Subject: Reception and guide robot with a large screen

We supply hospitals with self-service desks. They now ask for a wheeled robot that greets visitors, answers questions and leads them to the right department. It should have a friendly head, two arms that gesture but carry nothing, and a 27-inch portrait touch screen. We expect to sell 300 a year. It is a mid-priced product.

At rest it may be 620 mm wide, 650 mm long and 1.75 m high at most. Narrower is better, because it turns among chairs and beds. It should weigh no more than 60 kg. The middle of the picture belongs 900 to 1,100 mm above the floor, for seated and standing people.

It leads at 0.6 m/s or more, stops within 250 mm on a level floor, and climbs a 1 in 12 ramp and stands on it without power. It must notice people, low obstacles and stairs. Arms rise at least 50 degrees forward; the head turns 40 degrees each way and nods 10. A hand that meets a person may press with 20 N at most. Staff need an emergency stop to ISO 13850.

It runs six hours at an average of 80 W, then recharges overnight. Our fleet uses 25.6 V. The existing dock has an infrared beacon and two sprung contacts, 48 mm apart and 100 mm above the floor, giving 29.2 V at 3 A. One technician must be able to change the battery without opening anything above the base. Outer surfaces are wiped with disinfectant daily.

The screen is our standard open-frame monitor: glass 388 x 666 mm, 48 mm deep, 5.9 kg, four M6 threads on a 200 mm square.

We assemble in-house. Around us are foundries, moulders, machine shops, extruders, sheet-metal and welding firms, printing bureaus, plastics formers, painters, rubber firms and board assemblers.

# The design

**A tall body on a small circle**

The hard part is a 1.6 m figure on a base that must turn among chairs. I carry 53 kg as the working mass. On a 1 in 12 ramp that pulls back with 53 × 9.81 × 0.083 = 43 N. Stopping at 1.5 m/s² takes another 80 N.

I put the two driven wheels on the middle axis of a round base, so the robot turns nearly within its own circle. Driving at the front with castors behind is simpler, but with the axle 180 mm ahead of centre the tail of this base would swing at 279 + 180 = 459 mm radius. The skirt comes out 558 mm across.

Six castors keep it upright and carry what the tyres do not. The corner ones pivot 206 mm from the centre and sweep 49 mm, so they reach 255 mm, inside the skirt's 263 mm opening. With the side castors turned inward, the support lies 140 mm from the middle. A centre of gravity about 520 mm high then allows a slope of 15 degrees. A sideways push at the shoulders tips the robot at 53 × 9.81 × 0.140 / 1.27 = 57 N. Using the full 620 mm would raise that only to about 70 N, and a stumbling visitor pushes harder. The base must still grow to 614 mm, which leaves the formed skirt some tolerance, with low ballast up to 60 kg in all and fixed feet close inside the skirt to catch a tilt. Feet 290 mm out would hold at most 60 × 9.81 × 0.290 / 1.27 = 134 N, less than a leaning adult can bring, so their reach and clearance have to be worked out, and the robot tested with a measured push while roped against a fall.

**Keeping the tyres on the floor**

If the drive wheels were fixed, the foot of the ramp would leave them about 9 mm in the air between the castors. They therefore travel 12 mm each way. A trailing arm is the cheap way, but the motor's torque works on it: 5 N m over a 100 mm arm shifts 50 N on or off the tyre. I use an upright slide on two 12 mm rods in long ball bushes, where drive and brake leave the load alone. The spring gives 4.8 N/mm × 15 mm = 72 N, and motor, tyre and slide add about 40 N, so each tyre presses with about 110 N.

The hub motors are rated at 5 N m. The ramp asks 43 × 0.085 / 2 = 1.8 N m of each, and the spring-applied brakes hold 5 N m each. A 170 mm tyre at 79 rpm gives 0.70 m/s. Direct drive saves gearboxes and belts.

The chassis is a laser-cut 6 mm aluminium plate. The running gear bolts to it, as do four pillars that carry a steel tray above the battery.

**A frame inside, thin covers outside**

Formed covers could carry the upper body only if they were thick and well joined. I let a welded frame do it: four 20 × 1.5 mm steel tubes, 130 mm apart, which fit inside the pedestal's 294 mm waist and leave its middle open for cables. The tipping push makes 57 × 1.07 = 61 N m at the tray, or 235 N in each tube. That is about 2 N/mm², with some 6 N/mm² of sway bending on top. The frame divides at the waist with four M6 bolts, so both halves can be handled on a bench.

Welded frames wander, and gaps between covers show. The pedestal's top, the torso's front and the monitor therefore sit under heavy washers in wide holes that let them shift 2 mm each way.

At 300 a year I choose the process by size. Torso, pedestal and base are vacuum-formed from ABS to a 3 mm wall on one-sided tools, because a mould for a 766 mm torso is hard to pay back. Torso and pedestal get most of their fixings as bonded blocks with threaded inserts. Head and arm shells need bosses and sockets inside, so they are moulded in ABS, 2.5 mm thick, with draft. The hollow hands with curled fingers would need several mould slides; I have them printed in nylon powder.

**Arms that give way**

An arm bolted straight to a servo's horn would put every tug into the servo's small output bearing. A sideways pull of 50 N at the hand is 24.5 N m. Instead, a 12 mm alloy steel shaft runs in two 6001 bearings, 32 mm apart between centres. That pull loads each with about 770 N, against a static rating near 2.4 kN. An acetal Oldham disc passes on the torque alone, and the servo comes out without disturbing the bearings.

An arm weighs about 0.95 kg with its centre some 200 mm out, so it asks at most 1.9 N m. The servo is rated at 2.4 N m and stalls at 5.9. Limited to its rating and helped by gravity, it presses at the finger tips, 490 mm out, with (2.4 + 1.9) / 0.49 = 9 N.

The head's cables have to pass through its turning axis. A servo on that axis would block them, so it stands beside a hollow 25 mm shaft and drives it through 48 and 72 teeth of module 1. Tilt needs little: 0.75 kg, 72 mm above the axis, makes 0.14 N m at 15 degrees, and the servo is rated at 1.1. That servo drives directly, with a ball bearing opposite. Hard stops back up both head axes and the shoulders.

**Seeing, stopping, charging**

The lidar looks through a 26 mm slot between base and pedestal, over the front half. It cannot see a foot below its plane, so a pod under the torso's hem aims a depth camera and two floor sensors ahead. Their spots lie 350 mm before the first castor. Braking from 0.70 m/s takes 0.70² / (2 × 1.5) = 0.16 m, plus 35 mm for delay. The skirt floats on rubber and works two switches as the last resort. At the back are ultrasonic and drop sensors, for docking at 0.1 m/s.

The stop button has two contacts. One opens the stop loop: the wheels brake, and one second later a relay cuts the power to wheels and servos. The other halts arms and head at once.

The battery is a 25.6 V, 30 Ah lithium iron phosphate pack, which suits the dock's 29.2 V. A 20 Ah pack would run 6.4 h when new and drained fully, but only 5.1 h at 80% capacity. With 30 Ah the aged pack still gives 30 × 25.6 × 0.8 × 0.9 / 80 = 6.9 h, with a tenth left in reserve. Its sixteen 15 Ah cells, 33 mm across and 140 mm long, lie crosswise in a case 235 mm long, which reaches forward almost to the wheel driver. It weighs about 5.9 kg and charges from empty in about 10 h.

**Cables, assembly and service**

The harness climbs inside the frame, with bushes where it passes through the frame's plates. The arms carry no wires. Assembly runs upward: running gear, lower frame, battery and base electronics, pedestal, upper frame, shoulders, screen, neck and head. Arms and base covers come last. To change the battery, a technician takes out four hatch screws, draws the hatch back, parts its single plug, unplugs the pack, removes the rear stop's two screws and slides the pack out.

**Check against the brief**

- Width and length at rest: met, 558 and 579 mm, the length over the dock contacts; 614 and 635 mm planned for the wider base.
- Height: met, 1,590 mm.
- Mass: about 53 kg estimated, up to 60 kg with ballast; to be weighed.
- Middle of the picture: met, 994 mm.
- Speed: met, 0.70 m/s.
- Stopping: 0.20 m calculated. It needs a grip of 80 / 220 = 0.36 on the level, or 90 / 220 = 0.41 with ballast; to be tested on wet vinyl.
- Ramp: met for torque and brakes, 2.1 of 5 N m at each wheel with ballast. Standing there also needs a grip of 49 / 220 = 0.22, to be tested on the same vinyl. At its foot each tyre keeps only about 67 N, too little for full braking, so the controller must hold the robot to 0.3 m/s there; that limit isn't in the model yet. Going down, with half the ramp's pull against the brakes, 2 × 67 × 0.36 - 22 = 26 N still stop it in about 0.11 m. On the full slope 2 × 110 × 0.36 - 43 = 36 N would need 0.40 m from 0.70 m/s, so the limit must cover the whole descent.
- People, low obstacles and stairs: sensors provided; detection to be tested.
- Gestures: met, arms 60 degrees forward, head 45 each way, nod 15.
- Hand force: 9 N calculated at the finger tips and 10 N at the wrist; impact to be tested.
- Emergency stop: provided; conformity to be tested, and the stop circuit's performance level, at least c, to be calculated.
- Six hours at 80 W: met, 6.9 h calculated at 80% capacity with a tenth left in reserve.
- Overnight charging and the dock's contact positions: met, 6 × 80 / 25.6 = 18.8 Ah a day in 6.3 h at 3 A, and contacts 48 mm apart, 100 mm up. Two receivers look for the beacon; homing to be tested.
- Battery change: met, with four hatch screws, one hatch plug and two stop screws, all in the base.
- Disinfectant: paint on ABS, to be tested. So must the bare polycarbonate and acrylic of the face and the bare ABS dock panel, which alcohol can craze; if they do, they need a hard coat or another plastic.
- Price: not costed; I need quotes for 300 a year before release.

Two weak spots remain. A 57 N push at the shoulder tips the robot, so it should not stand where people lean on it. With 134 N at best from the wider base, this stays open: the buyer has still to be asked for more width or mass. The arms have no brakes and sink when power is cut, though their weight presses with only 1.9 / 0.49 = 4 N at the finger tips.

I have not drawn the steadier base yet. The model that follows can't be released without it.

design.py (build123d, millimetres) builds the pieces and their assembly, and ends with product, the parts list, where each made piece names the folder of its shop programs. Its other words: bodies: what moves as one, the first standing still; joins: how the copies of a body hold; joints: a tree, each at 0 in the pose drawn; stops: copies that meet at the end of a range; couples: gears, screws, belts and cables; rolls: how it runs on the floor; springs: their two ends; cables: drawn only; order: each copy with the way it comes from, and how far; show: about six seconds of the product at work; along: threaded on before the wire is fixed; yearly: how many are made in a year; spec: the ratings, loads, sizes and flows of such a product; drives: what moves each axis; tools: tool points with their payload. Part 1 of 5:

FILE: design.py
"""Wheeled reception and guide robot with a 27-inch portrait screen."""

import math
from bisect import bisect
from functools import cache
from itertools import accumulate

from build123d import *


def tan(degrees):
    return math.tan(math.radians(degrees))


def polar(radius, degrees):
    return radius * math.cos(math.radians(degrees)), radius * math.sin(math.radians(degrees))


def corners(x, y, at=(0, 0)):
    return [(at[0] + i * x, at[1] + k * y) for i in SIDES for k in SIDES]


UP = (Align.CENTER, Align.CENTER, Align.MIN)
DOWN = (Align.CENTER, Align.CENTER, Align.MAX)
CLEAR = {3: 3.4, 4: 4.5, 5: 5.5, 6: 6.6, 8: 9}  # ISO 273 medium
PITCH = {3: 0.5, 4: 0.7, 5: 0.8, 6: 1, 8: 1.25}
TAP_DRILL = {3: 2.5, 4: 3.3, 5: 4.2, 6: 5, 8: 6.8}
INSERT_D, INSERT_L = 5, 6  # hole for an M4 heat-set insert; its knurl, which melts into the wall, is left off
SIDES = (1, -1)  # the robot's left, then its right
FORMED = 3  # wall of the vacuum-formed covers
MOULDED = 2.5  # wall of the mouldings
CORNER_R, ROOT_R = 1.5, 0.7  # inside the head: between its walls, and round its bosses, where more would sink the skin
SHUT_OFF = 4  # lean of the faces on which a mould's cavity shuts on its core
SINTERED = 2  # wall of the hands and the sensor pod
GLUE = 0.1  # bond line
PRESS = 0.02  # seats of bearings and dowels lie this far under size
EDGE_BREAK = 0.3  # chamfer on laser-cut edges that a hand meets
TRIM = 0.15  # a formed cover is trimmed this far short of its neighbour

# ---- Base and pedestal
SKIRT_Z, SKIRT_TOP, BASE_R, SKIRT_EDGE = 27, 70, 276, 12
SKIRT_PROUD, SKIRT_PLAY = 3, 1.2  # the skirt floats as the bumper, and meets a wall before the cover does
SKIRT_OPENING, SKIRT_EAR_R, SKIRT_SCREW_R, SKIRT_ANGLES = 263, 20, 251, (55, 125, 235, 305)
HATCH_Y, HATCH_NOTCH, HATCH_ANGLES, HATCH_SCREW_Z, HATCH_FOOT_R = 80, (224, 112), (45, 135), (100, 140), 246  # for service the hatch slides off backward and the cover forward
DECK_Z, DECK_EDGE = 260, 6
DOME = [(276.5, 55), (274.8, 105), (272.6, 150), (268.5, 180), (258, 210), (240, 238), (208, 268)]  # radius, height; the foot has 2 degrees of draft
BELL = [(229, 245), (196, 286), (180, 320), (166, 365), (158, 405), (152, 450), (148, 520), (147, 600)]
WAIST_R, PEDESTAL_TOP = 147, 696
SLOT_TOP, ROOF_T = 286, 1.5
POCKET_W, POCKET_H, POCKET_Z, POCKET_BACK = 144, 96, 531, 103
PANEL_X, PANEL_Z, PANEL_CORNERS, PANEL_LAP = 89, (345, 560), (30, 50), 6
LIDAR_Y, LIDAR_W = -178, 57

# ---- Torso, in the screen's frame: x across, y up the glass, z out of it
LEAN, SCREEN_Y, SCREEN_Z = 10, -150, 993.5
SCREEN = Plane((0, SCREEN_Y, SCREEN_Z), (1, 0, 0), (0, -math.cos(math.radians(LEAN)), math.sin(math.radians(LEAN))))
LIT_W, LIT_H, KEY_LAMP_V, KEY_LAMP_PITCH, KEY_LAMP_D = 336, 598, -310, 36, 9
GLASS_W, GLASS_H, GLASS_V, GLASS_R = 388, 666, -14, 16
TORSO_X, TORSO_LOW, TORSO_HIGH, TORSO_DRAFT = 207, -360, 406, 2
SEAM = -62  # where front and rear shell meet
SHOULDER_R, HEM_R, FACE_EDGE = 35, 12, 8
BROW_V, BROW_R = 345, 70
NAPE_W, NAPE_R, LOIN_W, LOIN_R = -108, 75, -383, 160  # the back
MIC_V, MIC_PITCH, MIC_HOLE = 330, 35, 4
NECK_NOTCH, NOTCH_FRONT, NOTCH_REAR = 114, 353, 393  # under the collar
COLLAR_W, COLLAR_LOW, COLLAR_T, COLLAR_CORNER = 186, 1337, 4, 14
COLLAR_GAP, COLLAR_SEAM = 0.6, 20  # its rear part comes away with the back
CAMERA_ANGLE = 13  # the collar camera's place on the brow

# ---- Neck and head; the head's frame: x across, y up, z forward
NECK_D, NECK_LOW, NECK_TOP = 98, 1355, 1445
TILT_Z, HEAD_Z = 1432, 1504
HEAD_PLANE = Plane((0, 0, HEAD_Z), (1, 0, 0), (0, -1, 0))
HEAD_ROWS = [(0, 86, 95, 2.5), (35, 83, 93, 2.5), (70, 74, 86, 2.5), (100, 62, 74, 2.4), (122, 51, 58, 2.2), (146, 34, 35, 2)]  # x, half height, half depth, fullness
EAR_X, EAR_D, EAR_H, EAR_STEM = 142, 72, 8, 44
THROAT_R = 55
VISOR = [(0, 62), (50, 58), (84, 49), (98, 34), (93, 10), (76, -15), (53, -30), (0, -34)]
VISOR_T = 2
VISOR_EDGE = 0.8  # chamfer round its back
VISOR_TIP = 98.3  # a flat at each tip leaves 0.7 for the gate's stub
EYE_X, EYE_Y, EYE_A, EYE_B, EYE_RING = 39, 19, 15.5, 18, 6
MOUTH_Y, MOUTH_D, BROW_CAMERA_Y = -8, 6, 48
BLUSH, BLUSH_D, BLUSH_L, BLUSH_SLANT = [(s * 45, -6) for s in SIDES], 8, 20, 9

# ---- Arms; the arm's frame: x down from the shoulder, y back, z outward
SHOULDER_Z, ARM_X = 1270, 234
ARM_ROWS = [(-52, -33, 33, -20, 11), (-28, -44, 44, -22, 16), (-12, -51, 51, -22, 19), (5, -52, 52, -22, 21), (40, -52, 52, -22, 25), (80, -49, 51, -22, 28), (140, -44, 46, -21, 27),
            (190, -40, 38, -21, 23), (220, -44, 32, -21, 21), (260, -58, 18, -21, 21), (330, -87, -15, -22, 22), (435, -133, -67, -23, 23)]  # widths fore and aft
ARM_FULLNESS = (2.8, 4.5)
ELBOW, FOREARM, FOREARM_ANGLE = 220, 204, 25
WRIST = Location((ELBOW, 0, 0), (0, 0, -FOREARM_ANGLE)) * Location((FOREARM, 0, 0))
HAND_ROWS, KNUCKLES = [(0.2, -28, 28, -21, 21, 3), (25, -31, 31, -22, 22, 3), (77, -31, 31, -22, 22, 3)], 34  # the knuckles lie this far from the tip

# ---- Running gear
CHASSIS_Z, CHASSIS_T, CHASSIS_R = 70, 6, 258
FLOOR = CHASSIS_Z + CHASSIS_T
WHEEL_D, WHEEL_W, WHEEL_X, RIM_D, AXLE_D, AXLE_FLATS, AXLE_END = 170, 46, 215, 138, 16, 14, 131
AXLE_Z, BRAKE_D, BRAKE_L = WHEEL_D / 2, 80, 23
AXLE_CABLE_ROOM = 30  # in the chassis, inboard of the axle's end: the motor's cable bends up here at full droop
SLIDE_X, SLIDE_Z, SLIDE_W, SLIDE_L, SLIDE_H, AXLE_SEAT = 150, 90, 30, 120, 60, (13, 2)
CAP_L, CAP_H, CAP_GAP, CAP_SCREWS = 45, 20, 0.3, corners(8, 16)
CAP_SLOT = AXLE_D + 0.4, SLIDE_Z - CAP_GAP - AXLE_Z + AXLE_FLATS / 2
ROD_D, ROD_AT, ROD_HOLE, ROD_PASSAGE = 12, [(0, 45), (0, -45)], 6.2, 14  # close holes 90 apart hold the wheel's toe within 0.2 degrees
BUSH_D, BUSH_L, BUSH_SEAT, LEAD_IN = 21, 57, 21.03, 0.5  # LM12LUU, set in retaining compound
TRAVEL, BUFFER_D, BUFFER_T, BRIDGE_T = 12, 24, 2, 4  # each way from level; the foot of a 1 in 12 ramp takes 9 of droop
ROD_TOP = SLIDE_Z + SLIDE_H + TRAVEL + BUFFER_T
SPRING_D, SPRING_WIRE, SPRING_L, SPRING_FREE, SPRING_COILS, SPRING_POCKET = 22, 2.5, 60, 75, 11, 23  # 4.8 N/mm; with the wheel's own weight 110 N on each tyre, driving or braking
SPRING_Z = ROD_TOP - SPRING_L
CASTORS, CASTOR_HOLES, CASTOR_TRAIL, CASTOR_D = corners(163, 126) + [(0, 206), (0, -206)], corners(24, 24), 23, 50  # as far out as they can swivel inside the skirt
CASTOR_BOLTS = [(x + u, y + v) for x, y in CASTORS for u, v in CASTOR_HOLES]
SLIDES = [(s * SLIDE_X, 0) for s in SIDES]
RODS = [(x + u, v) for x, _ in SLIDES for u, v in ROD_AT]
SKIRT_POSTS, SKIRT_POST_L, BOBBIN = [polar(SKIRT_SCREW_R, a) for a in SKIRT_ANGLES], 25, (15, 15, 10, 4)  # rubber: diameter, height, stud, tapped depth
BUMPER_SWITCH, BUMPER_HOLES, BUMPER_LEVER, BUMPER_R, BUMPER_ANGLES = (16, 28, 10.3), [(5.15, -11.1), (-5.15, 11.1)], (29.4, 3), 246, (290, 250)  # size and holes of a V3 switch; the tip of its short feeler, on the skirt
BUMPER_PLACES = [Location((*polar(BUMPER_R, a), CHASSIS_Z), (0, 0, a)) for a in BUMPER_ANGLES]
BUMPER_SCREWS = [tuple((place * Pos(*hole)).position)[:2] for place in BUMPER_PLACES for hole in BUMPER_HOLES]
DROP_SENSORS = [(s * 95, 215) for s in SIDES]

# ---- The pod under the torso's hem watches the floor ahead; the hem's frame, in the screen's: x across, y forward from the seam, z down
HEM = Plane((0, TORSO_LOW, SEAM), (1, 0, 0), (0, -1, tan(TORSO_DRAFT)))
POD_W, POD_Y, POD_TIP, POD_SLOPE = 200, (2, 50), 1.5, 18  # with the torso's lean its face looks 30 degrees ahead of straight down
DEPTH_CAMERA, DEPTH_CAMERA_Y, DEPTH_PLUG_X, DEPTH_PLUG_D = (60, 15, 8), 15, 20, 12
FLOOR_SENSOR, FLOOR_SENSOR_AT, FLOOR_SENSOR_SUNK, FLOOR_SENSOR_SPLAY = (12, 16), (80, 20), 3.5, 20  # their spots lie 350 ahead of the first castor and 100 outside the tyres
HEM_HOLES, HEM_HOLE_D = [(75, 16), (-75, 16), (DEPTH_PLUG_X, 14)], 20

# ---- Battery and base electronics
PAD, PAD_T, PAD_SQUEEZE = (56, 30), 5, 1.5
BATTERY, BATTERY_Y, BATTERY_ROOM, STRAP_T, STRAP_W, STRAP_FOOT = (160, 235, 105), 12.5, PAD_T - PAD_SQUEEZE, 2, 60, 22
RUNNER, RUNNER_X, RUNNER_Y = (20, 4), 60, (-100, 240)
BATTERY_Z = FLOOR + RUNNER[1]
BATTERY_SOCKETS, SOCKET_Z, SHROUD, HANDLE, HANDLE_Z = {"power": 36, "signal": 2, "charge": -32}, 80, (24, 8, 12), (100, 22, 8), 55
STRAP_Y, STRAP_HALF = 65, BATTERY[0] / 2 + BATTERY_ROOM + STRAP_T  # to the outside of a leg
STRAP_HOLES = corners(STRAP_HALF + 13, 18)
STRAP_SCREWS = [(x, y + STRAP_Y) for x, y in STRAP_HOLES]
STOP_H, STOP_FOOT, STOP_HOLES, STOP_SLOT = 40, 26, [(17, 18), (17, -18)], 11.5  # the slots take up packs 3 mm longer or shorter
STOP_PLACES = [Location((0, BATTERY_Y + s * (BATTERY[1] / 2 + pad), FLOOR), (0, 0, s * 90)) for s, pad in zip(SIDES, (0, BATTERY_ROOM))]
STOP_SCREWS = [tuple((place * Pos(*hole)).position)[:2] for place in STOP_PLACES for hole in STOP_HOLES]
HATCH_FEET = [polar(HATCH_FOOT_R, a) for a in HATCH_ANGLES]
DRIVER, DRIVER_Y, DRIVER_LIFT = (150, 97, 31), -162, 15
DRIVER_HOLES = corners(70, 35)
DRIVER_SCREWS = [(x, DRIVER_Y + y) for x, y in DRIVER_HOLES]
PILLARS, PILLAR_D, PILLAR_THREAD, ROD_THREAD = [(s * x, y) for x, y in ((105, -125), (105, 150)) for s in SIDES], 20, (8, 20), (6, 15)  # threads: size, depth
TRAY_Z, TRAY_T, TRAY_R, TRAY_WINDOW, TRAY_WINDOWS = 193, 4, 200, (110, 26), [(0, 165), (0, -118)]
TRAY = TRAY_Z + TRAY_T
FRONT_POSTS, SIDE_POSTS, REAR_POSTS = ([(s * x, y) for s in SIDES] for x, y in ((100, -100), (97, -25), (100, 100)))
DECK_POSTS, DECK_POST_L, REAR_POST_L, DECK_HOLE = FRONT_POSTS + SIDE_POSTS, 60, 65, 154
DECK_PLATE, DECK_TONGUE, DECK_PLATE_T = (224, 34), 75, 1.5
WASHER_M4, WASHER_M6 = (4.3, 12, 1.6), (6.4, 17, 3)  # DIN 7349, thick enough to span the wide holes
LIDAR_Z, LIDAR_BODY, LIDAR_HEAD, LIDAR_HOLES, LIDAR_FEET = 222, 42, (52, 19), corners(18, 14), [(46, 0), (-46, 0)]
LIDAR_SCREWS = [(x, LIDAR_Y) for x, _ in LIDAR_FEET]
CHASSIS_BOARD, CHASSIS_BOARD_X, CHASSIS_BOARD_HOLES = (76, 130), 146, corners(33, 60)
CHASSIS_BOARD_POSTS = [(CHASSIS_BOARD_X + x, y) for x, y in CHASSIS_BOARD_HOLES]
CHASSIS_PLUGS = {"hatch": (0, 56)}
CHASSIS_PLUGS |= {name: (-32, y) for name, y in (("stop button", 42), ("torso bus", 29), ("floor 1", 15), ("floor 2", 1), ("run", -12), ("driver bus", -42))}
CHASSIS_PLUGS |= {name: (32, y) for name, y in (("charge", 44), ("battery", 26), ("drop 1", 9), ("drop 2", -5), ("24 V", -18), ("bumper 1", -31), ("bumper 2", -44))}
CONVERTER, CONVERTER_EARS, CONVERTERS = (58, 58, 22), 34, [(-138, -42), (-138, 42)]
RELAY, FUSE, STRIP = (28, 28, 26), (32, 20, 22), (74, 24, 17)
STOP_FUSE_AT = (-80, 135)
RELAY_AT, RELAY_TAB, FUSE_AT, FUSE_EARS, STRIP_EARS, STRIP_PITCH = (-42, 112), -22, (36, 112), 22, 42, 12
TRAY_SCREWS = [(x + s * e, y) for (x, y), e in ((CONVERTERS[0], CONVERTER_EARS), (CONVERTERS[1], CONVERTER_EARS), (FUSE_AT, FUSE_EARS), (STOP_FUSE_AT, FUSE_EARS), ((0, 0), STRIP_EARS)) for s in SIDES] + [(RELAY_AT[0] + RELAY_TAB, RELAY_AT[1])]
EAR_T = 2  # of the bought units' mounting ears
BOARD_T, BOARD_LIFT = 1.6, 8
LINK_T, LINKS, STRIP_WELL = 0.8, [(2 * STRIP_PITCH, 0), (0, 0)], 5  # over the barriers between poles 1 and 2, and 3 and 4
POLES, POLE_Z = [((3.5 - k) * STRIP_PITCH, 0) for k in range(1, 7)], STRIP[2] - STRIP_WELL
DOCK_Z, DOCK_Y, DOCK_SIZE, DOCK_WALL = 117, 288, (160, 72), 3
CONTACTS, BEACON_EYES, (SWITCH_AT, SOCKET_AT) = ([(s * x, z) for s in SIDES] for x, z in ((24, 100), (58, 100), (56, 134)))  # x, z; the switch lies above the row that meets the dock
CONTACT_D, CONTACT_H, CONTACT_STUD, CONTACT_RELIEF = 24, 12, (5, 16), (3.8, 2)  # M5; they stand 5 beyond all else
BEACON_EYE_D, BEACON_EYE_L = 12, 20
HATCH_SOCKET, HATCH_SOCKET_AT = (32, 24, 12), (60, 176)
SONAR_Z, SONAR_D, SONAR_L, SONAR_ANGLES = 170, 18, 20, (45, 90, 135)
SWITCH_L, SOCKET_L, STOP_L, DROP_SENSOR_H, SPEAKER_H, MIC_T = 32, 12, 47, 18, 32, 5
STAY_Z, STAY_ANGLES, STAY_T, STAY_W = 300, (45, 135), 4, 18

# ---- Frames
TUBE, TUBE_WALL, POST_X, VENT_D = 20, 1.5, 65, 8
LOWER_POSTS, CAP_PLATE_T, FRAME_BOLTS, RISER_D = corners(POST_X, POST_X), 6, corners(30, 58), 70
SHEET = 3  # steel of the upper frame
UPPER_POSTS, SHELF_Z, SHELF_Y, SHELF_WINDOW = corners(POST_X, 50, (0, 10)), 1196, (-54, 74), ((80, 50), 12)
LOWER_POST_L, UPPER_POST_L = PEDESTAL_TOP - CAP_PLATE_T - TRAY, SHELF_Z - PEDESTAL_TOP - SHEET
LID_R, LID_SCREW_R, LID_ANGLES = 143, 132, (45, 135, 225, 315)
ROOF_SCREW_Z, ROOF_PILOT, ROOF_R, ROOF_LEG = 272, 3.3, 195.5, 24
WING_X, WING_W, WING_LEG, BLOCK_W, BLOCK_V, BLOCK_H, BLOCK_SCREW_W = 183, 30, 26, -90, (-264, 204), 25, -76
FLOAT_M4, FLOAT_M6, FLANK_HOLE = 8, 10, 7  # under heavy washers, covers and screen are set 2 mm each way on the welded frame
LAP_W, LAP_X, LAP_PLAY = (-50, -72), 201, 0.3
GLASS_T, MONITOR, MONITOR_W, VESA, BRACKET_T = 3, (376, 652), -48, 200, 2
VESA_HOLES = corners(VESA / 2, VESA / 2, (0, GLASS_V))
RACK_Y, RACK_Z, RACK_SIZE, RACK_T, RACK_SLOT, RACK_SLOT_V = -30, 950, (140, 320), 3, (70, 22), 25
RACK = Plane((0, RACK_Y + RACK_T, RACK_Z), (-1, 0, 0), (0, 1, 0))  # its rear face
COMPUTER, COMPUTER_V, COMPUTER_HOLES = (102, 132, 24), -70, corners(35, 71)
BODY_BOARD, BODY_BOARD_V, BODY_BOARD_HOLES = (90, 84), 90, corners(40, 37)
BODY_PLUGS = {"7.4 V": (-37, 22.5), "face": (-39, -14), "stop": (39, -14), "base bus": (-24, -36), "computer bus": (24, -36)} | {name: (16 * k - 24, 35) for k, name in enumerate(("left arm", "pan", "tilt", "right arm"))}
COMPUTER_SCREWS = [(x, COMPUTER_V + y) for x, y in COMPUTER_HOLES]
BODY_BOARD_POSTS = [(x, BODY_BOARD_V + y) for x, y in BODY_BOARD_HOLES]
DOOR_V, DOOR_HOLE, DOOR, DOOR_T, DOOR_SCREWS, DOOR_BOSS = -5, (130, 250), (176, 280), 1.5, corners(77, 105), (20, 20, 8)
STOP_BUTTON_V, STOP_HOLE = 205, 22.5  # IEC 60947-5-1 mounting hole
WAIST_T, WAIST_V, WAIST_HOLE_R = 2, TORSO_LOW + 1, 151.5
CLEAT_L, CLEAT_W, CLEAT_H, CLEAT_PITCH, CLEAT_AT = 130, 15, 12, 110, -135
SPEAKER_AT, SPEAKER_HOLES = (159, -108), corners(21, 21)

# ---- Shoulders, measured from the middle of the robot
BEAM_X, BEAM_Y, BEAM_TOP, BEAM_T, BEAM_BEND, BEAM_FOOT, BEAM_SCREWS = 138, (-36, 60), 1305, 5, 7.5, 106, corners(118, 28, (0, 12))
BEARING_6001, BEARING_6805, BEARING_625 = (12, 28, 8, 17.1), (25, 37, 7, 28.8), (5, 16, 5, 8.5)  # bore, outside, width, inner ring
HOUSING_L, HOUSING_D, HOUSING_FLANGE, HOUSING_SPIGOT, HOUSING_BOLTS, FLANGE_T = 40, 52, 72, 35, corners(15, 26.5), 6
SHOULDER_RANGE, STOP_R, STOP_PIN, STOP_PIN_L, STOP_PIN_DEPTH, STOP_MARGIN, STOP_DEPTH = [-20, 60], 20, 6, 22, 16, 2, 6
HUB_ANGLE = sum(SHOULDER_RANGE) / 2  # from the stop pin to the middle of the hub's notch, with the arm hanging
HORN_X, DOG_T, DOG_H, TONGUE_W, TONGUE_GRIP, TONGUE_PLAY, END_FLOAT = 114, 4, 10, 6, 4, 0.06, 0.5  # an Oldham coupling takes up the servo's offset, and lets it out alone
COUPLING_D, DISC_L, DISC_X = 28, 12, HORN_X + DOG_H - TONGUE_GRIP
SHAFT_X, SHAFT_FLANGE, SHAFT_END, KEY, KEY_X, KEYWAY, HUB_KEYWAY = DISC_X + DISC_L - TONGUE_GRIP, 8, 198, (16, 4, 4), 188, 2.5, 7.8
SPINE_T, SPINE_R = 6, (30, 9, 9, 21, 16, 8)  # round the hub, then round each screw
HUB_X, HUB_D, HUB_FACE, HUB_SPIGOT, HUB_BOLTS, HUB_HOLE, HUB_SEAT = BEAM_X + HOUSING_L, 46, ARM_X - SPINE_T / 2, 26, 17.5, 50, SHAFT_END + 0.5
SHAFT_THREAD, HUB_BORE, HUB_COUNTERBORE = (5, 13), BEARING_6001[0] + 0.03, 18
SERVO_POSTS, SERVO_POST_L, SERVO_PLATE_T = [(x, y) for x in (28, 53) for y in (29, -29)], 40, 4
# case length, width, length over ears, ear thickness, hole pitch along, across, top, bottom, axis from the end, horn face, horn, horn's bolt circle, ear hole
BIG_SERVO = dict(length=66, width=30, ears=83, ear=4, along=75, across=17.8, top=15, bottom=41, axis=16.5, face=24, horn=28, circle=21.5, hole=4.5)
SERVO = dict(length=40.4, width=20, ears=54.5, ear=2.5, along=49.5, across=10, top=10, bottom=26.7, axis=10.1, face=16.5, horn=20, circle=14, hole=3.4)
ARM_SCREWS, ARM_SCREW_SEAT, CAP_D, CAP_SOCKET, CAP_SEAT = [(28, 36), (28, -36), (140, 1), (240, -13), (375, -72)], -SPINE_T / 2 - MOULDED, 32, 24, 17.5
CAP_GRIP, CAP_BARB, CAP_FINGER, CAP_SLIT, CAP_SLIT_ANGLES, CAP_HOLLOW = 5, 0.4, 7.5, 2, (0, 60, 120), 22
TANG, TANG_L, TANG_SCREW, TANG_PLAY = (22, 14), 22, 14, 0.2  # the hand's tang is clamped between two bosses, like the spine
SHELL_SCREWS = [*ARM_SCREWS, tuple((WRIST * Pos(-TANG_SCREW, 0)).position)[:2]]

# ---- Neck drives and the inside of the head
PAN_RANGE, TILT_RANGE = [-45, 45], [-15, 15]
PAN_Z, PAN_L, PAN_D, PAN_FLANGE, PAN_SPIGOT, PAN_BOLTS, PAN_STOP_R, PAN_PIN, PAN_PIN_DEPTH = BEAM_TOP - BEAM_T, 44, 52, 68, 44, [polar(30, a) for a in range(0, 360, 90)], 22.5, 4, 10
PAN_FOOT, PAN_BORE, PAN_TABLE, PAN_PILOT, PAN_FLAT, PAN_FLATS = 1280, 16, (58, 10), 22, 11.5, (225, 315)
MODULE, GEAR_TEETH, PINION_TEETH, GEAR_Z, GEAR_W, GEAR_HUB, PINION_W, BACKLASH, SET_SCREW_Z = 1, 72, 48, 1281, 10, 40, 10, 0.2, 1295
PINION_AT = polar(MODULE * (GEAR_TEETH + PINION_TEETH) / 2, 45)
CABLE_HOLE, BEAM_CABLE_HOLE, CARRIER_CABLE_HOLE, FACE_PLUG = 22, (100, 42), (-12, 0), (-24, -18)
WELL_Z, WELL_R, WELL_T, WELL_HOLE, WELL_CORNER = 1345, 51, 3, 62, 1.5
COLLAR_POSTS = [polar(42, a) for a in (90, 210, 330)]
CHEEK_T, CHEEK_W, CHEEK_X, CHEEK_SCREWS = 3, 56, (22, -33), corners(7.5, 21.5)
CHEEK_Z = NECK_LOW + MOULDED
TILT_STOP, IDLER_TOP = TILT_RANGE[1] + 2, 27  # the head carrier lands on the idler cheek at this angle; the cheek's height over the axis
CARRIER_T, CARRIER_Z, CARRIER_Y, CARRIER_X = 2.5, 1468, -36, CHEEK_X[0] + SERVO["face"]
IDLER_X = CHEEK_X[1] + CHEEK_T - BEARING_625[2]  # outer face of the idler bearing
IDLER_SEAT = BEARING_625[1] + 0.02  # for retaining compound
EAR_GROOVE, EAR_HOLLOW = MOULDED + 0.7, (36, 4)
CARRIER_BOSSES, HEAD_SCREWS, HEAD_JOINT = [(s * x, y) for x, y in ((86, -22), (106, 10)) for s in SIDES], corners(112, 29), 22
HEAD_BOSS_D, HEAD_TUBE_D = 9, 13.2
WEB_T, WEB_ANGLES = 1.2, (270, 270, 0, 180)  # from each of the carrier's bosses to the shell
GUIDE_Z, GUIDE_T, EYE_BOARD, EYE_BOARD_Y, EYE_BOARD_Z, EYE_BOARD_HOLES = 68, 3, (120, 54), 11, 58, [(54, -11), (-54, -11), (0, 28)]
GUIDE_PILOT = 2.65  # for an ST2.9 screw in polycarbonate, at the wide end of the draft
CAMERA_D, CAMERA_L, BEZEL_D, BEZEL_SHANK, BEZEL_H = 12, 26, 22, 15, 3


# ======================================================================== Modelling aids
def section(x, y0, y1, z0, z1, n, slope, side):
    """The outline across X at x, widest at z = 0. n: 2 an ellipse, 6 nearly square, above and below. Both halves lean in by slope, the draft."""
    y, half, edges = (y0 + y1) / 2, (y1 - y0) / 2, []
    for high, power in zip((z1, z0), n):
        lean = min(slope * abs(high), 0.6 * half)
        turns = [k * math.pi / 400 for k in range(401)]
        rise = [abs(math.sin(t)) ** (2 / power) if 0 < k < 400 else 0 for k, t in enumerate(turns)]
        fine = [Vector(x, y + (half - lean * r) * math.copysign(abs(math.cos(t)) ** (2 / power), math.cos(t)), high * r) for t, r in zip(turns, rise)]
        run = [0, *accumulate((b - a).length for a, b in zip(fine, fine[1:]))]
        spots = [(bisect(run, s := run[-1] * k / 12) - 1, s) for k in range(1, 12)]
        points = [fine[0], *(fine[i] + (fine[i + 1] - fine[i]) * ((s - run[i]) / (run[i + 1] - run[i])) for i, s in spots), fine[-1]]
        ways = [Vector(0, -lean, way * high).normalized() * (run[-1] / 12) for way in SIDES]
        edges.append(Edge.make_spline(points, ways, parameters=list(range(13)), scale=False))
    return Wire([edges[side < 0], Edge.make_line((x, y0, 0), (x, y1, 0))] if side else edges)


def domed(row, depth):
    """Rows that close an end over depth."""
    x, y0, y1, z0, z1, *n = row
    y = (y0 + y1) / 2
    return [(x + depth * (1 - math.sqrt(1 - f * f)), y + (y0 - y) * f, y + (y1 - y) * f, z0 * f, z1 * f, *n) for f in (0.12, 0.2, 0.3, 0.4, 0.5, 0.6, 0.7, 0.8, 0.87, 0.93, 0.97, 0.99, 1)]


def evened(rows, count):
    """Rows at even steps, on curves through the given ones that never overshoot them."""
    steps = [math.hypot(b[0] - a[0], max(abs(v - u) for u, v in zip(a[1:5], b[1:5]))) for a, b in zip(rows, rows[1:])]
    rates = [[(v - u) / h for u, v in zip(a, b)] for a, b, h in zip(rows, rows[1:], steps)]
    slopes = [rates[0], *([2 * p * q / (p + q) if p * q > 0 else 0 for p, q in zip(a, b)] for a, b in zip(rates, rates[1:])), rates[-1]]
    out = []
    for i in range(count):
        s, k = i * sum(steps) / (count - 1), 0
        while k < len(steps) - 1 and s > steps[k]:
            s, k = s - steps[k], k + 1
        t, h = s / steps[k], steps[k]
        out.append([(1 + 2 * t) * (1 - t) ** 2 * a + t * (1 - t) ** 2 * h * p + t * t * (3 - 2 * t) * b + t * t * (t - 1) * h * q for a, b, p, q in zip(rows[k], rows[k + 1], slopes[k], slopes[k + 1])])
    return out


def body(rows, count, wall=0.0, side=0, start=0, end=0, draft=1.5):
    """A smooth solid along X through rows (x, y0, y1, z0, z1, n above, n below), wall inside them. start, end: depth of a dome there. side: only the half above or below z = 0."""
    def slope(some, k, i):
        a, b = some[max(k - 1, 0)], some[min(k + 1, len(some) - 1)]
        return (b[i] - a[i]) / (b[0] - a[0])

    rows = [(r[0], *(r[i] + wall * math.hypot(1, slope(rows, k, i)) * (1 if i % 2 else -1) for i in range(1, 5)), *r[5:]) for k, r in enumerate(rows)]
    if start:
        rows = domed((rows[0][0] + wall, *rows[0][1:]), start - wall) + rows[1:]
    if end:
        rows = rows[:-1] + domed((rows[-1][0] - wall, *rows[-1][1:]), wall - end)[::-1]
    rows = evened(rows, count)
    steep = [min(math.hypot(1, max(abs(slope(rows, k, 1)), abs(slope(rows, k, 2)))), 4) for k in range(len(rows))]
    return Solid.make_loft([section(*r[:5], r[5:], tan(draft) * s, side) for r, s in zip(rows, steep)])


def post(at, z0, z1, d, draft=0.0):
    """A round post from z0, where it is d across, to z1; it widens by draft on the way."""
    plane = Plane((*at, z0), (1, 0, 0), (0, 0, 1 if z1 > z0 else -1))
    high = abs(z1 - z0)
    return Solid.make_cone(d / 2, d / 2 + high * tan(draft), high, plane) if draft else Solid.make_cylinder(d / 2, high, plane)


def moulding(skin, room, inside=(), outside=()):
    """A shell: its skin less its room, with bosses and ribs inside, less the recesses and holes that open outward."""
    with BuildPart() as shell:
        add(skin)
        add(room, mode=Mode.SUBTRACT)
        for feature in inside:
            add(feature)
        for feature in outside:
            add(feature, mode=Mode.SUBTRACT)
    return shell.part


def bent(points, t, width, radius=None):
    """Sheet t thick along the square-cornered middle line points (x, z), width along y; the bends have the inside radius, or t."""
    path = [Vector(*p) for p in points]
    normals = [(b - a).normalized().cross(Vector(0, 0, 1)) for a, b in zip(path, path[1:])]
    outs = [normals[0], *(a + b for a, b in zip(normals, normals[1:])), normals[-1]]
    with BuildPart() as strip:
        with BuildSketch(Plane.XZ) as profile:
            with BuildLine():
                Polyline(*[p + o * (t / 2) for p, o in zip(path, outs)], *[p - o * (t / 2) for p, o in zip(path, outs)][::-1], close=True)
            make_face()
            for k in range(1, len(path) - 1):
                outer = math.copysign(t / 2, normals[k - 1].cross(normals[k]).Z)
                fillet(profile.vertices().sort_by_distance(path[k] + outs[k] * outer)[0], (radius or t) + t)
                fillet(profile.vertices().sort_by_distance(path[k] - outs[k] * outer)[0], radius or t)
        extrude(amount=width / 2, both=True)
    return strip.part


def edge_at(point, outward, toward):
    """A sheet's edge, on the face that it bends toward: x along the edge, y outward."""
    return Plane(point, Vector(outward).cross(Vector(toward)), toward)


def leg_plane(edge, t, angle=90):
    """The inside face of a flange, y along its leg from the end of the bend."""
    return Plane(edge.location * Location((0, 0, t), (angle, 0, 0)) * Location((0, 0, -t)))


def flange(edge, t, width, leg, angle=90):
    """A flange on a sheet's edge, with an inside radius of t."""
    with BuildPart() as tab:
        with BuildSketch(Plane(edge.origin, edge.x_dir, -edge.y_dir)):
            Rectangle(width, t, align=(Align.CENTER, Align.MAX))
        revolve(axis=Axis(edge.origin + edge.z_dir * t, edge.x_dir), revolution_arc=angle)
        with Locations(leg_plane(edge, t, angle)):
            Box(width, leg, t, align=(Align.CENTER, Align.MIN, Align.MAX))
    return tab.part


def half_section(*points):
    """What a turned piece is revolved from: corners (diameter, z), or (diameter, z, chamfer)."""
    with BuildSketch(Plane.XZ) as half:
        with BuildLine():
            Polyline([(d / 2, z) for d, z, *_ in points], close=True)
        make_face()
        for d, z, *size in points:
            if size:
                chamfer(half.vertices().sort_by_distance((d / 2, z))[0], size[0])
    return half.sketch


def tapped(place, d, depth):
    """A blind tapped hole down from place, with its tap drill's run-on."""
    return place * post((0, 0), 0, -depth, d).fuse(post((0, 0), 0, -depth - 3 * PITCH[d], TAP_DRILL[d]))


def drilled(place, d, depth):
    """A blind hole down from place, with the drill's point."""
    return place * post((0, 0), 1, -depth, d).fuse(Solid.make_cone(d / 2, 0, 0.3 * d, Plane((0, 0, -depth), z_dir=(0, 0, -1))))


def dowel_hole(place, d, depth):
    """A blind reamed hole down from place, with its drill's run-on."""
    return (place * post((0, 0), 0, -depth, d - PRESS)).fuse(drilled(place, d - 0.2, depth + 0.6))


def above(points, z):
    return [Pos(x, y, z) for x, y in points]


def below(points, z):
    return [Location((x, y, z), (180, 0, 0)) for x, y in points]


def circle_of(radius, first=0, count=4):
    return [polar(radius, first + k * 360 / count) for k in range(count)]


def facing(point, direction):
    """The place at point whose z runs along direction."""
    return Plane(point, z_dir=direction).location


def on_profile(points, z, angle):
    """The place on a spun surface at height z and that bearing, z along its normal."""
    curve = profile_curve(points)
    u = min((k / 2000 for k in range(2001)), key=lambda u: abs((curve @ u).Y - z))
    p, t = curve @ u, curve % u
    return Location((0, 0, 0), (0, 0, angle)) * facing((p.X, 0, p.Y), (t.Y, 0, -t.X))


def mirrored(part, about):
    with BuildPart() as other:
        add(part)
        mirror(about=about, mode=Mode.REPLACE)
    return other.part


# ======================================================================== The skin
def profile_curve(points):
    ends = [Vector(*points[1]) - Vector(*points[0]), Vector(0, 1)] if points is BELL else None  # the bell runs into a cylinder
    return Edge.make_spline([Vector(*p) for p in points], ends)


def spun(points, wall, low, high):
    """A solid of revolution wall inside the curve through points."""
    curve = profile_curve(points)
    inner = [curve @ (k / 30) + (curve % (k / 30)).cross(Vector(0, 0, -wall)) for k in range(31)]
    roof = Vector(inner[-1].X, max(high, inner[-1].Y) + 1)
    with BuildPart() as solid:
        with BuildSketch(Plane.XZ):
            with BuildLine():
                Spline(inner, tangents=[curve % 0, curve % 1])
                Polyline(inner[-1], roof, (0, roof.Y), (0, inner[0].Y), inner[0])
            make_face()
            with Locations((0, low)):
                Rectangle(2 * BASE_R, high - low, align=(Align.MIN, Align.MIN), mode=Mode.INTERSECT)
        revolve(axis=Axis.Z)
    return solid.part


@cache
def dome_form(wall, low):
    with BuildPart() as dome:
        add(spun(DOME, wall, low, DECK_Z - wall))
        fillet(dome.faces().sort_by(Axis.Z)[-1].edges(), DECK_EDGE - wall)
    return dome.part


@cache
def skirt_form(wall, high):
    radius = BASE_R + SKIRT_PROUD - wall + (high - SKIRT_TOP) * tan(5)
    with BuildPart() as bowl:
        add(post((0, 0), high, SKIRT_Z + wall, 2 * radius, -5))
        fillet(bowl.faces().sort_by(Axis.Z)[0].edges(), SKIRT_EDGE - wall)
    return bowl.part


@cache
def bell_form(wall, low, high):
    return spun(BELL, wall, low, high)


@cache
def pocket_form(wall, low, high):
    """The pedestal with the option pocket sunk into its front."""
    with BuildPart() as sunk:
        with BuildSketch(Plane.XZ.offset(POCKET_BACK - wall)):
            with Locations((0, POCKET_Z)):
                RectangleRounded(POCKET_W - 4 + 2 * wall, POCKET_H - 4 + 2 * wall, 5 + wall)
        extrude(amount=70, taper=-3)
        fillet(sunk.faces().sort_by(Axis.Y)[-1].edges(), 3 + wall)
    with BuildPart() as bell:
        add(bell_form(wall, low, high))
        add(sunk.part, mode=Mode.SUBTRACT)
        fillet(bell.edges(Select.NEW), 5 - wall)
    return bell.part


def panel_window():
    """One side panel's window, seen from the front."""
    with BuildSketch() as window:
        with Locations((PANEL_X, PANEL_Z[0])):
            Rectangle(130, PANEL_Z[1] - PANEL_Z[0], align=(Align.MIN, Align.MIN))
        for corner, radius in zip(window.vertices().group_by(Axis.X)[0].sort_by(Axis.Y), PANEL_CORNERS):
            fillet(window.vertices().sort_by_distance(corner)[0], radius)
    return window.sketch


@cache
def chest_form(wall, past=0):
    """The front of the torso, reaching past the seam."""
    grow = past * tan(TORSO_DRAFT) - wall
    with BuildPart() as chest:
        with BuildSketch(Plane.XY.offset(SEAM - past)) as outline:
            with Locations((0, (TORSO_HIGH + TORSO_LOW) / 2)):
                Rectangle(2 * (TORSO_X + grow), TORSO_HIGH - TORSO_LOW + 2 * grow)
            fillet(outline.vertices().group_by(Axis.Y)[-1], SHOULDER_R + grow)
            fillet(outline.vertices().group_by(Axis.Y)[0], HEM_R + grow)
        extrude(amount=past - SEAM + 5, taper=TORSO_DRAFT)
        with BuildSketch(Plane.YZ):
            with Locations((BROW_V, -BROW_R)):
                Circle(BROW_R - wall)
                Rectangle(800, 2 * (BROW_R - wall), align=(Align.MAX, Align.CENTER))
        extrude(amount=250, both=True, mode=Mode.INTERSECT)
        brow = chest.faces().filter_by(GeomType.CYLINDER).sort_by(SortBy.AREA)[-1]
        face = chest.faces().sort_by(Axis.Z)[-1]
        fillet([e for e in face.edges() + brow.edges() if not (e in face.edges() and e in brow.edges())], FACE_EDGE - wall)
    return chest.part


NAPE_V = TORSO_HIGH - (SEAM - NAPE_W) * tan(TORSO_DRAFT) - NAPE_R
BACK_SLOPE = math.degrees(math.acos(NAPE_R / math.hypot(NAPE_V - TORSO_LOW, NAPE_W - LOIN_W)) - math.atan2(NAPE_V - TORSO_LOW, NAPE_W - LOIN_W))


def back_w(v, wall=0):
    """Depth of the flat of the back at height v."""
    return LOIN_W + (v - TORSO_LOW) * tan(BACK_SLOPE) + wall * math.hypot(1, tan(BACK_SLOPE))


def flank_x(w, wall=0):
    return TORSO_X - wall - abs(w - SEAM) * tan(TORSO_DRAFT)


def back_plane(v):
    """On the outside of the back, looking out."""
    return Plane((0, v, back_w(v)), (-1, 0, 0), (0, tan(BACK_SLOPE), -1))


def back_section(v, wall, past, radius):
    """The outline of the back across the torso at height v."""
    w, front = back_w(v, wall), SEAM + past
    rim = TORSO_X - wall + past * tan(TORSO_DRAFT)
    with BuildSketch(Plane((0, v, 0), (1, 0, 0), (0, -1, 0))) as cut:
        Polygon((-rim, front), (-flank_x(w, wall), w), (flank_x(w, wall), w), (rim, front), align=None)
        fillet(cut.vertices().group_by(Axis.Y)[0], radius - wall)
    return cut.sketch.face()


def nape_profile(wall, past):
    """The top of the back, seen from the side."""
    crown, front = TORSO_HIGH - wall + past * tan(TORSO_DRAFT), SEAM + past
    ridge_v = (TORSO_HIGH - wall - (SEAM - back_w(0, wall)) * tan(TORSO_DRAFT)) / (1 - tan(BACK_SLOPE) * tan(TORSO_DRAFT))
    with BuildSketch() as profile:
        Polygon((200, front), (200, back_w(200, wall)), (ridge_v, back_w(ridge_v, wall)), (crown, front), align=None)
        fillet(profile.vertices().sort_by_distance((ridge_v, back_w(ridge_v, wall)))[0], NAPE_R - wall)
    return profile.sketch


@cache
def back_form(wall, past=0, low=TORSO_LOW):
    """The rear of the torso: square at the shoulders, and rounding off to the waist."""
    blade_v, rim = 280, TORSO_X - wall + past * tan(TORSO_DRAFT)
    with BuildPart() as back:
        with BuildSketch(Plane.YZ):
            add(nape_profile(wall, past))
        extrude(amount=250, both=True)
        with BuildSketch(Plane.XZ):
            Polygon((-rim, SEAM + past), (-flank_x(-300, wall), -300), (flank_x(-300, wall), -300), (rim, SEAM + past), align=None)
        extrude(amount=-500, mode=Mode.INTERSECT)
        fillet([e for e in back.edges() if abs(e.center().X) > 150 and e.center().Z < SEAM - 1 and e.center().Y > 201], SHOULDER_R - wall)
        split(bisect_by=Plane((0, blade_v, 0), (1, 0, 0), (0, 1, 0)))
        levels = [blade_v + (TORSO_LOW - 20 - blade_v) * k / 5 for k in range(1, 6)]
        cuts = [back_section(v, wall, past, SHOULDER_R + (LOIN_R - SHOULDER_R) * ((blade_v - v) / (blade_v - TORSO_LOW)) ** 2) for v in levels]
        loft([back.faces().sort_by(Axis.Y)[0], *cuts])
        split(bisect_by=Plane((0, low, 0), (1, 0, 0), (0, 1, 0)))
    return back.part


@cache
def saddle_form(out, half):
    """The top of the torso along its middle, grown by out, in the robot's frame."""
    with BuildPart() as saddle:
        with BuildSketch(Plane(SCREEN.origin, SCREEN.y_dir, (1, 0, 0))) as profile:
            with Locations((BROW_V, -BROW_R)):
                Circle(BROW_R + out)
                Rectangle(200, 2 * (BROW_R + out), align=(Align.MAX, Align.CENTER))
            with Locations((0, SEAM)):
                Rectangle(1000, 200, align=(Align.CENTER, Align.MAX))
            add(nape_profile(-out, 0.01 - SEAM + out), mode=Mode.INTERSECT)
        extrude(amount=half, both=True)
    return saddle.part


@cache
def head_form(wall, side):
    """Half of the head, with flat, drafted seats for the ears."""
    rows = [(k * x, -h, h, -d, d, n, n) for k, some in ((-1, HEAD_ROWS[:0:-1]), (1, HEAD_ROWS)) for x, h, d, n in some]
    with BuildPart() as head:
        add(body(rows, 21, wall, side))
        with BuildSketch():
            Rectangle(2 * (EAR_X - wall), 300)
        extrude(amount=side * 120, taper=1, mode=Mode.INTERSECT)
    return head.part


def visor_outline(grow):
    ends = [Vector(1, 0), Vector(-1, 0)]
    edge = Edge.make_spline([Vector(*p) for p in VISOR], ends)
    points = [edge @ (k / 20) + (edge % (k / 20)).cross(Vector(0, 0, -grow)) for k in range(21)]
    with BuildSketch() as outline:
        with BuildLine():
            Spline(points + [Vector(-p.X, p.Y) for p in points[-2::-1]], tangents=[ends[0]] * 2)
        make_face()
    return outline.sketch


@cache
def visor_prism(grow, draft=0):
    """It widens toward the front by draft."""
    with BuildPart() as prism:
        if draft:
            loft([Pos(0, 0, 40 + z) * visor_outline(grow + z * tan(draft)) for z in (0, 70)], ruled=True)
        else:
            extrude(Pos(0, 0, 40) * visor_outline(grow), 70, (0, 0, 1))
    return prism.part


@cache
def arm_form(wall, side):
    """Half of the left arm, down to the wrist."""
    with BuildPart() as arm:
        add(body([(*r, *ARM_FULLNESS) for r in ARM_ROWS], 38, wall, side, start=12))
        split(bisect_by=Plane(WRIST * Location((-wall, 0, 0)) * Plane((0, 0, 0), (0, 1, 0), (1, 0, side * tan(1.5))).location), keep=Keep.BOTTOM)
    return arm.part


# ======================================================================== Formed covers
@cache
def sonar_places():
    return [on_profile(DOME, SONAR_Z, angle) for angle in SONAR_ANGLES]


@cache
def stay_place(angle):
    return on_profile(BELL, STAY_Z, angle)


def flank_place(side, v, wall=0):
    """Where a screw goes through the side of the rear shell."""
    way = Vector(side, 0, -tan(TORSO_DRAFT)).normalized()
    return facing(Vector(side * flank_x(BLOCK_SCREW_W), v, BLOCK_SCREW_W) - way * wall, way)


def shoulder(side, out=0):
    """The shoulder's frame, out from the middle: x down, z outward."""
    return Plane((side * out, 0, SHOULDER_Z), (0, 0, -1), (side, 0, 0)).location


def deck_opening():
    """For the frame and the lidar; open to the rear, so that the cover slides past both."""
    with BuildSketch() as opening:
        with Locations((0, -DECK_HOLE / 2)):
            RectangleRounded(DECK_HOLE, DECK_HOLE + 40, 4, align=(Align.CENTER, Align.MIN))
        with Locations((0, LIDAR_Y - LIDAR_W / 2 - 1)):
            RectangleRounded(LIDAR_W + 2, -LIDAR_Y, 4, align=(Align.CENTER, Align.MIN))
    return opening.sketch


def hatch_notch():
    with BuildSketch() as notch:  # for the pedestal's standoffs
        with Locations((0, HATCH_NOTCH[1])):
            RectangleRounded(*HATCH_NOTCH, 6, align=(Align.CENTER, Align.MAX))
    return notch.sketch


def on_dock(at, y=DOCK_Y):
    return facing((at[0], y, at[1]), (0, 1, 0))


DOCK_HOLES = [(CONTACTS + BEACON_EYES, 16), ([SWITCH_AT, SOCKET_AT], 28)]


def hatch_screws(angle):
    normal = Plane(on_profile(DOME, sum(HATCH_SCREW_Z) / 2, angle)).z_dir
    return [facing(on_profile(DOME, z, angle).position, normal) for z in HATCH_SCREW_Z]


def base_shell(side):
    """The base in front of (-1) or behind (+1) the hatch's seam."""
    with BuildPart() as shell:
        add(dome_form(0, SKIRT_TOP + 2 * TRIM))
        add(dome_form(FORMED, SKIRT_TOP - 10), mode=Mode.SUBTRACT)
        split(bisect_by=Plane((0, HATCH_Y + side * 2 * TRIM, 0), z_dir=(0, side, 0)))
    return shell.part


def make_base_cover():
    with BuildPart() as cover:
        add(base_shell(-1))
        with BuildSketch(Plane.XY.offset(DECK_Z)):
            add(deck_opening())
            with Locations(DECK_POSTS):
                Circle(CLEAR[6] / 2)
        extrude(amount=-6, mode=Mode.SUBTRACT)
    return cover.part


def make_hatch():
    with BuildPart() as hatch:
        add(base_shell(1))
        with BuildSketch(Plane.XY.offset(DECK_Z)):
            add(hatch_notch())
        extrude(amount=-6, mode=Mode.SUBTRACT)
        with Locations(sonar_places()):
            Cylinder(SONAR_D / 2, 14, mode=Mode.SUBTRACT)
        for points, d in DOCK_HOLES:
            with Locations([on_dock(at, BASE_R - 5) for at in points]):
                Cylinder(d / 2, 30, mode=Mode.SUBTRACT)
        with Locations([place for angle in HATCH_ANGLES for place in hatch_screws(angle)]):
            Cylinder(CLEAR[4] / 2, 12, mode=Mode.SUBTRACT)
    return hatch.part


def skirt_opening():
    with BuildSketch() as opening:
        Circle(SKIRT_OPENING)
        with Locations(SKIRT_POSTS):
            Circle(SKIRT_EAR_R, mode=Mode.SUBTRACT)
        fillet([v for v in opening.vertices() if abs(math.hypot(v.X, v.Y) - SKIRT_OPENING) < 0.01], 8)
    return opening.sketch


def make_skirt():
    with BuildPart() as skirt:
        add(skirt_form(0, SKIRT_TOP - SKIRT_PLAY))
        add(skirt_form(FORMED, SKIRT_TOP + 10), mode=Mode.SUBTRACT)
        with BuildSketch(Plane.XY.offset(SKIRT_Z)):
            add(skirt_opening())
            with Locations(SKIRT_POSTS):
                Circle(CLEAR[4] / 2)
        extrude(amount=6, mode=Mode.SUBTRACT)
    return skirt.part


def pedestal_half(form, low, side):
    with BuildPart() as half:
        add(form(0, low + TRIM, PEDESTAL_TOP - TRIM))
        add(form(FORMED, low - 8, PEDESTAL_TOP + 10), mode=Mode.SUBTRACT)
        split(bisect_by=Plane((0, side * TRIM, 0), z_dir=(0, side, 0)))
        with BuildSketch(Plane.XZ):
            add(panel_window())
            mirror(about=Plane.YZ)
        extrude(amount=200, both=True, mode=Mode.SUBTRACT)
    return half.part


def make_pedestal_front():
    return pedestal_half(pocket_form, SLOT_TOP + ROOF_T, -1)


def make_pedestal_rear():
    with BuildPart() as rear:
        add(pedestal_half(bell_form, DECK_Z, 1))
        with Locations([stay_place(angle) for angle in STAY_ANGLES]):
            Cylinder(CLEAR[4] / 2, 12, mode=Mode.SUBTRACT)
    return rear.part


def make_side_panel():
    """Bonded behind the front half's window; the rear half laps over it."""
    low, high = PANEL_Z[0] - 2 * PANEL_LAP, PANEL_Z[1] + 2 * PANEL_LAP
    with BuildPart() as panel:
        add(bell_form(FORMED + GLUE, low, high))
        add(bell_form(FORMED + GLUE + MOULDED, low - 10, high + 10), mode=Mode.SUBTRACT)
        split(bisect_by=Plane.YZ.offset(PANEL_X - PANEL_LAP))
    return panel.part


def neck_notch(start):
    with BuildSketch() as notch:
        with Locations((0, start)):
            RectangleRounded(NECK_NOTCH, 90, 10, align=(Align.CENTER, Align.MIN))
    return notch.sketch


def screen_window():
    with BuildSketch() as window:
        with Locations((0, GLASS_V)):
            RectangleRounded(GLASS_W + 2, GLASS_H + 2, GLASS_R + 1)
    return window.sketch


MICS = [((k - 1.5) * MIC_PITCH, MIC_V) for k in range(4)]


def make_torso_front():
    with BuildPart() as front:
        add(chest_form(0))
        add(chest_form(FORMED, 5), mode=Mode.SUBTRACT)
        with BuildSketch():
            add(screen_window())
            with Locations(MICS):
                Circle(MIC_HOLE / 2)
        extrude(amount=-8, mode=Mode.SUBTRACT)
        extrude(neck_notch(NOTCH_FRONT), amount=SEAM - 5, mode=Mode.SUBTRACT)
        with Locations([HEM.location * place for place in above(HEM_HOLES, 0)]):  # above the sensor pod
            Cylinder(HEM_HOLE_D / 2, 10, mode=Mode.SUBTRACT)
    return front.part


def door_opening():
    with BuildSketch() as opening:
        RectangleRounded(*DOOR_HOLE, 15)
    return opening.sketch


def make_torso_rear():
    with BuildPart() as rear:
        add(back_form(0, -2 * TRIM))
        add(back_form(FORMED, 5, TORSO_LOW - 10), mode=Mode.SUBTRACT)
        extrude(neck_notch(NOTCH_REAR), amount=LOIN_W, mode=Mode.SUBTRACT)
        with BuildSketch(back_plane(DOOR_V)):
            add(door_opening())
        extrude(amount=-2 * FORMED, mode=Mode.SUBTRACT)
        with Locations([back_plane(DOOR_V).location * Pos(x, y) for x, y in DOOR_SCREWS]):
            Cylinder(CLEAR[4] / 2, 10, mode=Mode.SUBTRACT)
        with Locations([flank_place(s, v) for s in SIDES for v in BLOCK_V]):
            Cylinder(FLANK_HOLE / 2, 10, mode=Mode.SUBTRACT)
        with Locations(back_plane(STOP_BUTTON_V)):
            Cylinder(STOP_HOLE / 2, 10, mode=Mode.SUBTRACT)
        with Locations([SCREEN.location.inverse() * shoulder(s, TORSO_X) for s in SIDES]):
            Cylinder(HUB_HOLE / 2, 20, mode=Mode.SUBTRACT)
    return rear.part

# ======================================================================== Mouldings
def throat():
    """The opening for the neck, in the head's frame; its arcs run out to the seam on leaning tangents."""
    with BuildPart() as opening:
        with BuildSketch(Plane.XZ.offset(35)):
            with BuildLine():
                arc = CenterArc((0, 0), THROAT_R, SHUT_OFF, 180 - 2 * SHUT_OFF)
                for end, side in enumerate(SIDES):
                    Line(arc @ end, (side * THROAT_R * math.hypot(1, tan(SHUT_OFF)), 0))
                mirror(about=Plane.XZ)
            make_face()
        extrude(amount=70)
    return opening.part


def head_openings():
    return [throat(), *(Solid.make_cylinder(EAR_STEM / 2 + 0.15, 20, Plane((s * (EAR_X - 12), 0, 0), z_dir=(s, 0, 0))) for s in SIDES)]


def head_room(side, bosses):
    """The room in half of the head, rounded at the ears' seats and round the bosses' roots."""
    with BuildPart() as room:
        add(head_form(MOULDED, side))
        fillet([e for e in room.edges() if side * e.center().Z > 1], CORNER_R)
        add(bosses, mode=Mode.SUBTRACT)
        fillet([e for e in room.edges(Select.NEW) if side * e.center().Z > 1 and e.length > math.pi * HEAD_BOSS_D], ROOT_R)
    return room.part


def insert_boss(at, top, web_angle=None):
    """Hangs from the face down to top, with the hole for an M4 heat-set insert; a web ties it to the shell."""
    with BuildPart() as boss:
        add(post(at, top, 100, HEAD_BOSS_D, 0.6))
        if web_angle is not None:
            with BuildSketch(Plane(Location((*at, top + 2), (0, 0, web_angle)))):
                Rectangle(50, WEB_T, align=(Align.MIN, Align.CENTER))
            extrude(amount=60, taper=-0.6)
        add(head_form(MOULDED / 2, 1), mode=Mode.INTERSECT)
        add([post(at, top, top + INSERT_L, INSERT_D), post(at, top + INSERT_L, 100, INSERT_D - 0.2, -0.6)], mode=Mode.SUBTRACT)
    return boss.part


def head_front_features():
    """Skin, room, what is added inside and what is sunk from outside."""
    ledge = visor_prism(2.5, 1) - head_form(VISOR_T + MOULDED, 1)  # the wall steps in behind the visor's edge
    room = head_room(1, [insert_boss(p, HEAD_JOINT) for p in HEAD_SCREWS]).cut(ledge).fuse(*head_openings(), visor_prism(-4))
    bosses = [insert_boss(p, -CARRIER_Y, a) for p, a in zip(CARRIER_BOSSES, WEB_ANGLES)]
    return head_form(0, 1), room, bosses, [visor_prism(0.2) - head_form(VISOR_T, 1)]


def head_rear_features():
    tubes, bores = [], []
    for p in HEAD_SCREWS:
        tubes.append(post(p, 0, HEAD_JOINT + 2, HEAD_TUBE_D, -1.05).cut(post(p, HEAD_JOINT, HEAD_JOINT + 3, 9.3)))  # the front half's boss sits in this cup
        bores.append(post(p, HEAD_JOINT - MOULDED, -100, 7.6, 1.05).fuse(post(p, HEAD_JOINT - MOULDED, HEAD_JOINT, CLEAR[4])))
    room = head_room(-1, [post(p, 0, -100, HEAD_TUBE_D, 1.05) for p in HEAD_SCREWS])
    return head_form(0, -1), room.fuse(*head_openings()), tubes, bores


def make_head_front():
    return moulding(*head_front_features())


def make_head_rear():
    return moulding(*head_rear_features())


def eye_ring(side, grow):
    """One eye's lit ring, drafted toward the front, and open where the pupil hangs on."""
    with BuildPart() as ring:
        for mode, inset, way in ((Mode.ADD, -grow, 1), (Mode.SUBTRACT, EYE_RING + grow, -1)):
            for z, draft in ((GUIDE_Z, 0.2), (100, -0.1)):
                with BuildSketch(Plane.XY.offset(z)):
                    with Locations((side * EYE_X, EYE_Y)):
                        Ellipse(EYE_A - inset + way * draft, EYE_B - inset + way * draft)
            loft(mode=mode)
        with BuildSketch(Plane.XY.offset(GUIDE_Z)):
            with Locations(Location((side * EYE_X, EYE_Y), 270 - side * 50) * Pos(12, 0)):
                Rectangle(14, 3 - 2 * grow)
        extrude(amount=40, taper=-0.6, mode=Mode.SUBTRACT)
    return ring.part


def face_lights(grow):
    return [eye_ring(1, grow), eye_ring(-1, grow), post((0, MOUTH_Y), GUIDE_Z, 100, MOUTH_D + 2 * grow, -0.6)]


def visor_holes():
    return [*face_lights(GLUE), *(post(p, GUIDE_Z, 100, BLUSH_D + 0.7, -0.6) for p in BLUSH), post((0, BROW_CAMERA_Y), GUIDE_Z, 100, 7.4, -0.6)]


def visor_pane():
    with BuildPart() as pane:
        add(head_form(0, 1))
        add(visor_prism(0), mode=Mode.INTERSECT)
        add(head_form(VISOR_T - GLUE, 1), mode=Mode.SUBTRACT)
        chamfer(pane.faces().sort_by(SortBy.AREA)[-2:].sort_by(Axis.Z)[0].edges(), VISOR_EDGE)
        Box(2 * VISOR_TIP, 300, 300, mode=Mode.INTERSECT)
    return pane.part


def make_visor():
    """The lights are bonded in flush with clear resin, and polished with it to one face."""
    with BuildPart() as visor:
        add(visor_pane())
        add(visor_holes(), mode=Mode.SUBTRACT)
    return visor.part


def make_cheek_light():
    with BuildPart() as rod:
        Cylinder(BLUSH_D / 2, BLUSH_L + BLUSH_D, align=UP)
        split(bisect_by=Plane((0, 0, BLUSH_L), z_dir=(tan(BLUSH_SLANT), 0, 1)), keep=Keep.BOTTOM)
    return rod.part


def guide_plate():
    with BuildPart() as plate:
        with BuildSketch(Plane.XY.offset(GUIDE_Z)):
            with Locations((0, EYE_BOARD_Y)):
                RectangleRounded(EYE_BOARD[0], EYE_BOARD[1] + 2, 6)
            with Locations((0, BROW_CAMERA_Y)):
                Circle(9)
                Rectangle(18, 14, align=(Align.CENTER, Align.MAX))
        extrude(amount=GUIDE_T)
    return plate.part


def guide_features():
    """What stands in front of the light guide's back, what stands behind it, and its holes."""
    front = [guide_plate(), *(light & head_form(0, 1) for light in face_lights(0))]
    posts = [post(p, EYE_BOARD_Z + BOARD_T, GUIDE_Z, 6, 1) for p in EYE_BOARD_HOLES] + [post((0, BROW_CAMERA_Y), GUIDE_Z - 5, GUIDE_Z, 16, 1)]
    holes = [post(p, EYE_BOARD_Z, GUIDE_Z + 1, GUIDE_PILOT, -0.6) for p in EYE_BOARD_HOLES] + [post((0, BROW_CAMERA_Y), GUIDE_Z + GUIDE_T, GUIDE_Z - 6, CAMERA_D + GLUE, 0.6)]
    return front, posts, holes


def make_light_guide():
    """Carries the LEDs' light out through the visor as eyes and mouth."""
    front, posts, holes = guide_features()
    with BuildPart() as guide:
        add(front)
        add(posts)
        add(holes, mode=Mode.SUBTRACT)
    return guide.part


ARM_BOLTS = [polar(HUB_BOLTS, HUB_ANGLE + a) for a in range(45, 360, 90)]


def wrist_notch():
    """Lets the hand's tang through the wrist's end wall; drafted from the parting both ways."""
    high = TANG[1] / 2 + TANG_PLAY
    with BuildPart() as notch:
        with BuildSketch():
            Rectangle(16, TANG[0] + 2 * (TANG_PLAY + high * tan(SHUT_OFF)))
        extrude(amount=high, both=True, taper=SHUT_OFF)
    return WRIST * notch.part


def arm_outer_features():
    clip = arm_form(MOULDED / 2, 1)
    bosses = [(post(p, SPINE_T / 2, 40, 7, 0.6) & clip).cut(post(p, SPINE_T / 2 - 0.5, 40, 2.8, -0.55)) for p in SHELL_SCREWS]
    seat = (post((0, 0), CAP_SEAT - MOULDED, 40, CAP_D + 5, 1) & clip).fuse(post((0, 0), CAP_SEAT - CAP_GRIP, CAP_SEAT - 1, CAP_SOCKET + 4, 1))
    recess = post((0, 0), CAP_SEAT, 40, CAP_D + 0.6, 1).fuse(post((0, 0), CAP_SEAT - CAP_GRIP, CAP_SEAT, CAP_SOCKET, 0.6))  # for the shoulder cap
    return arm_form(0, 1), arm_form(MOULDED, 1).fuse(wrist_notch()), [*bosses, seat], [recess]
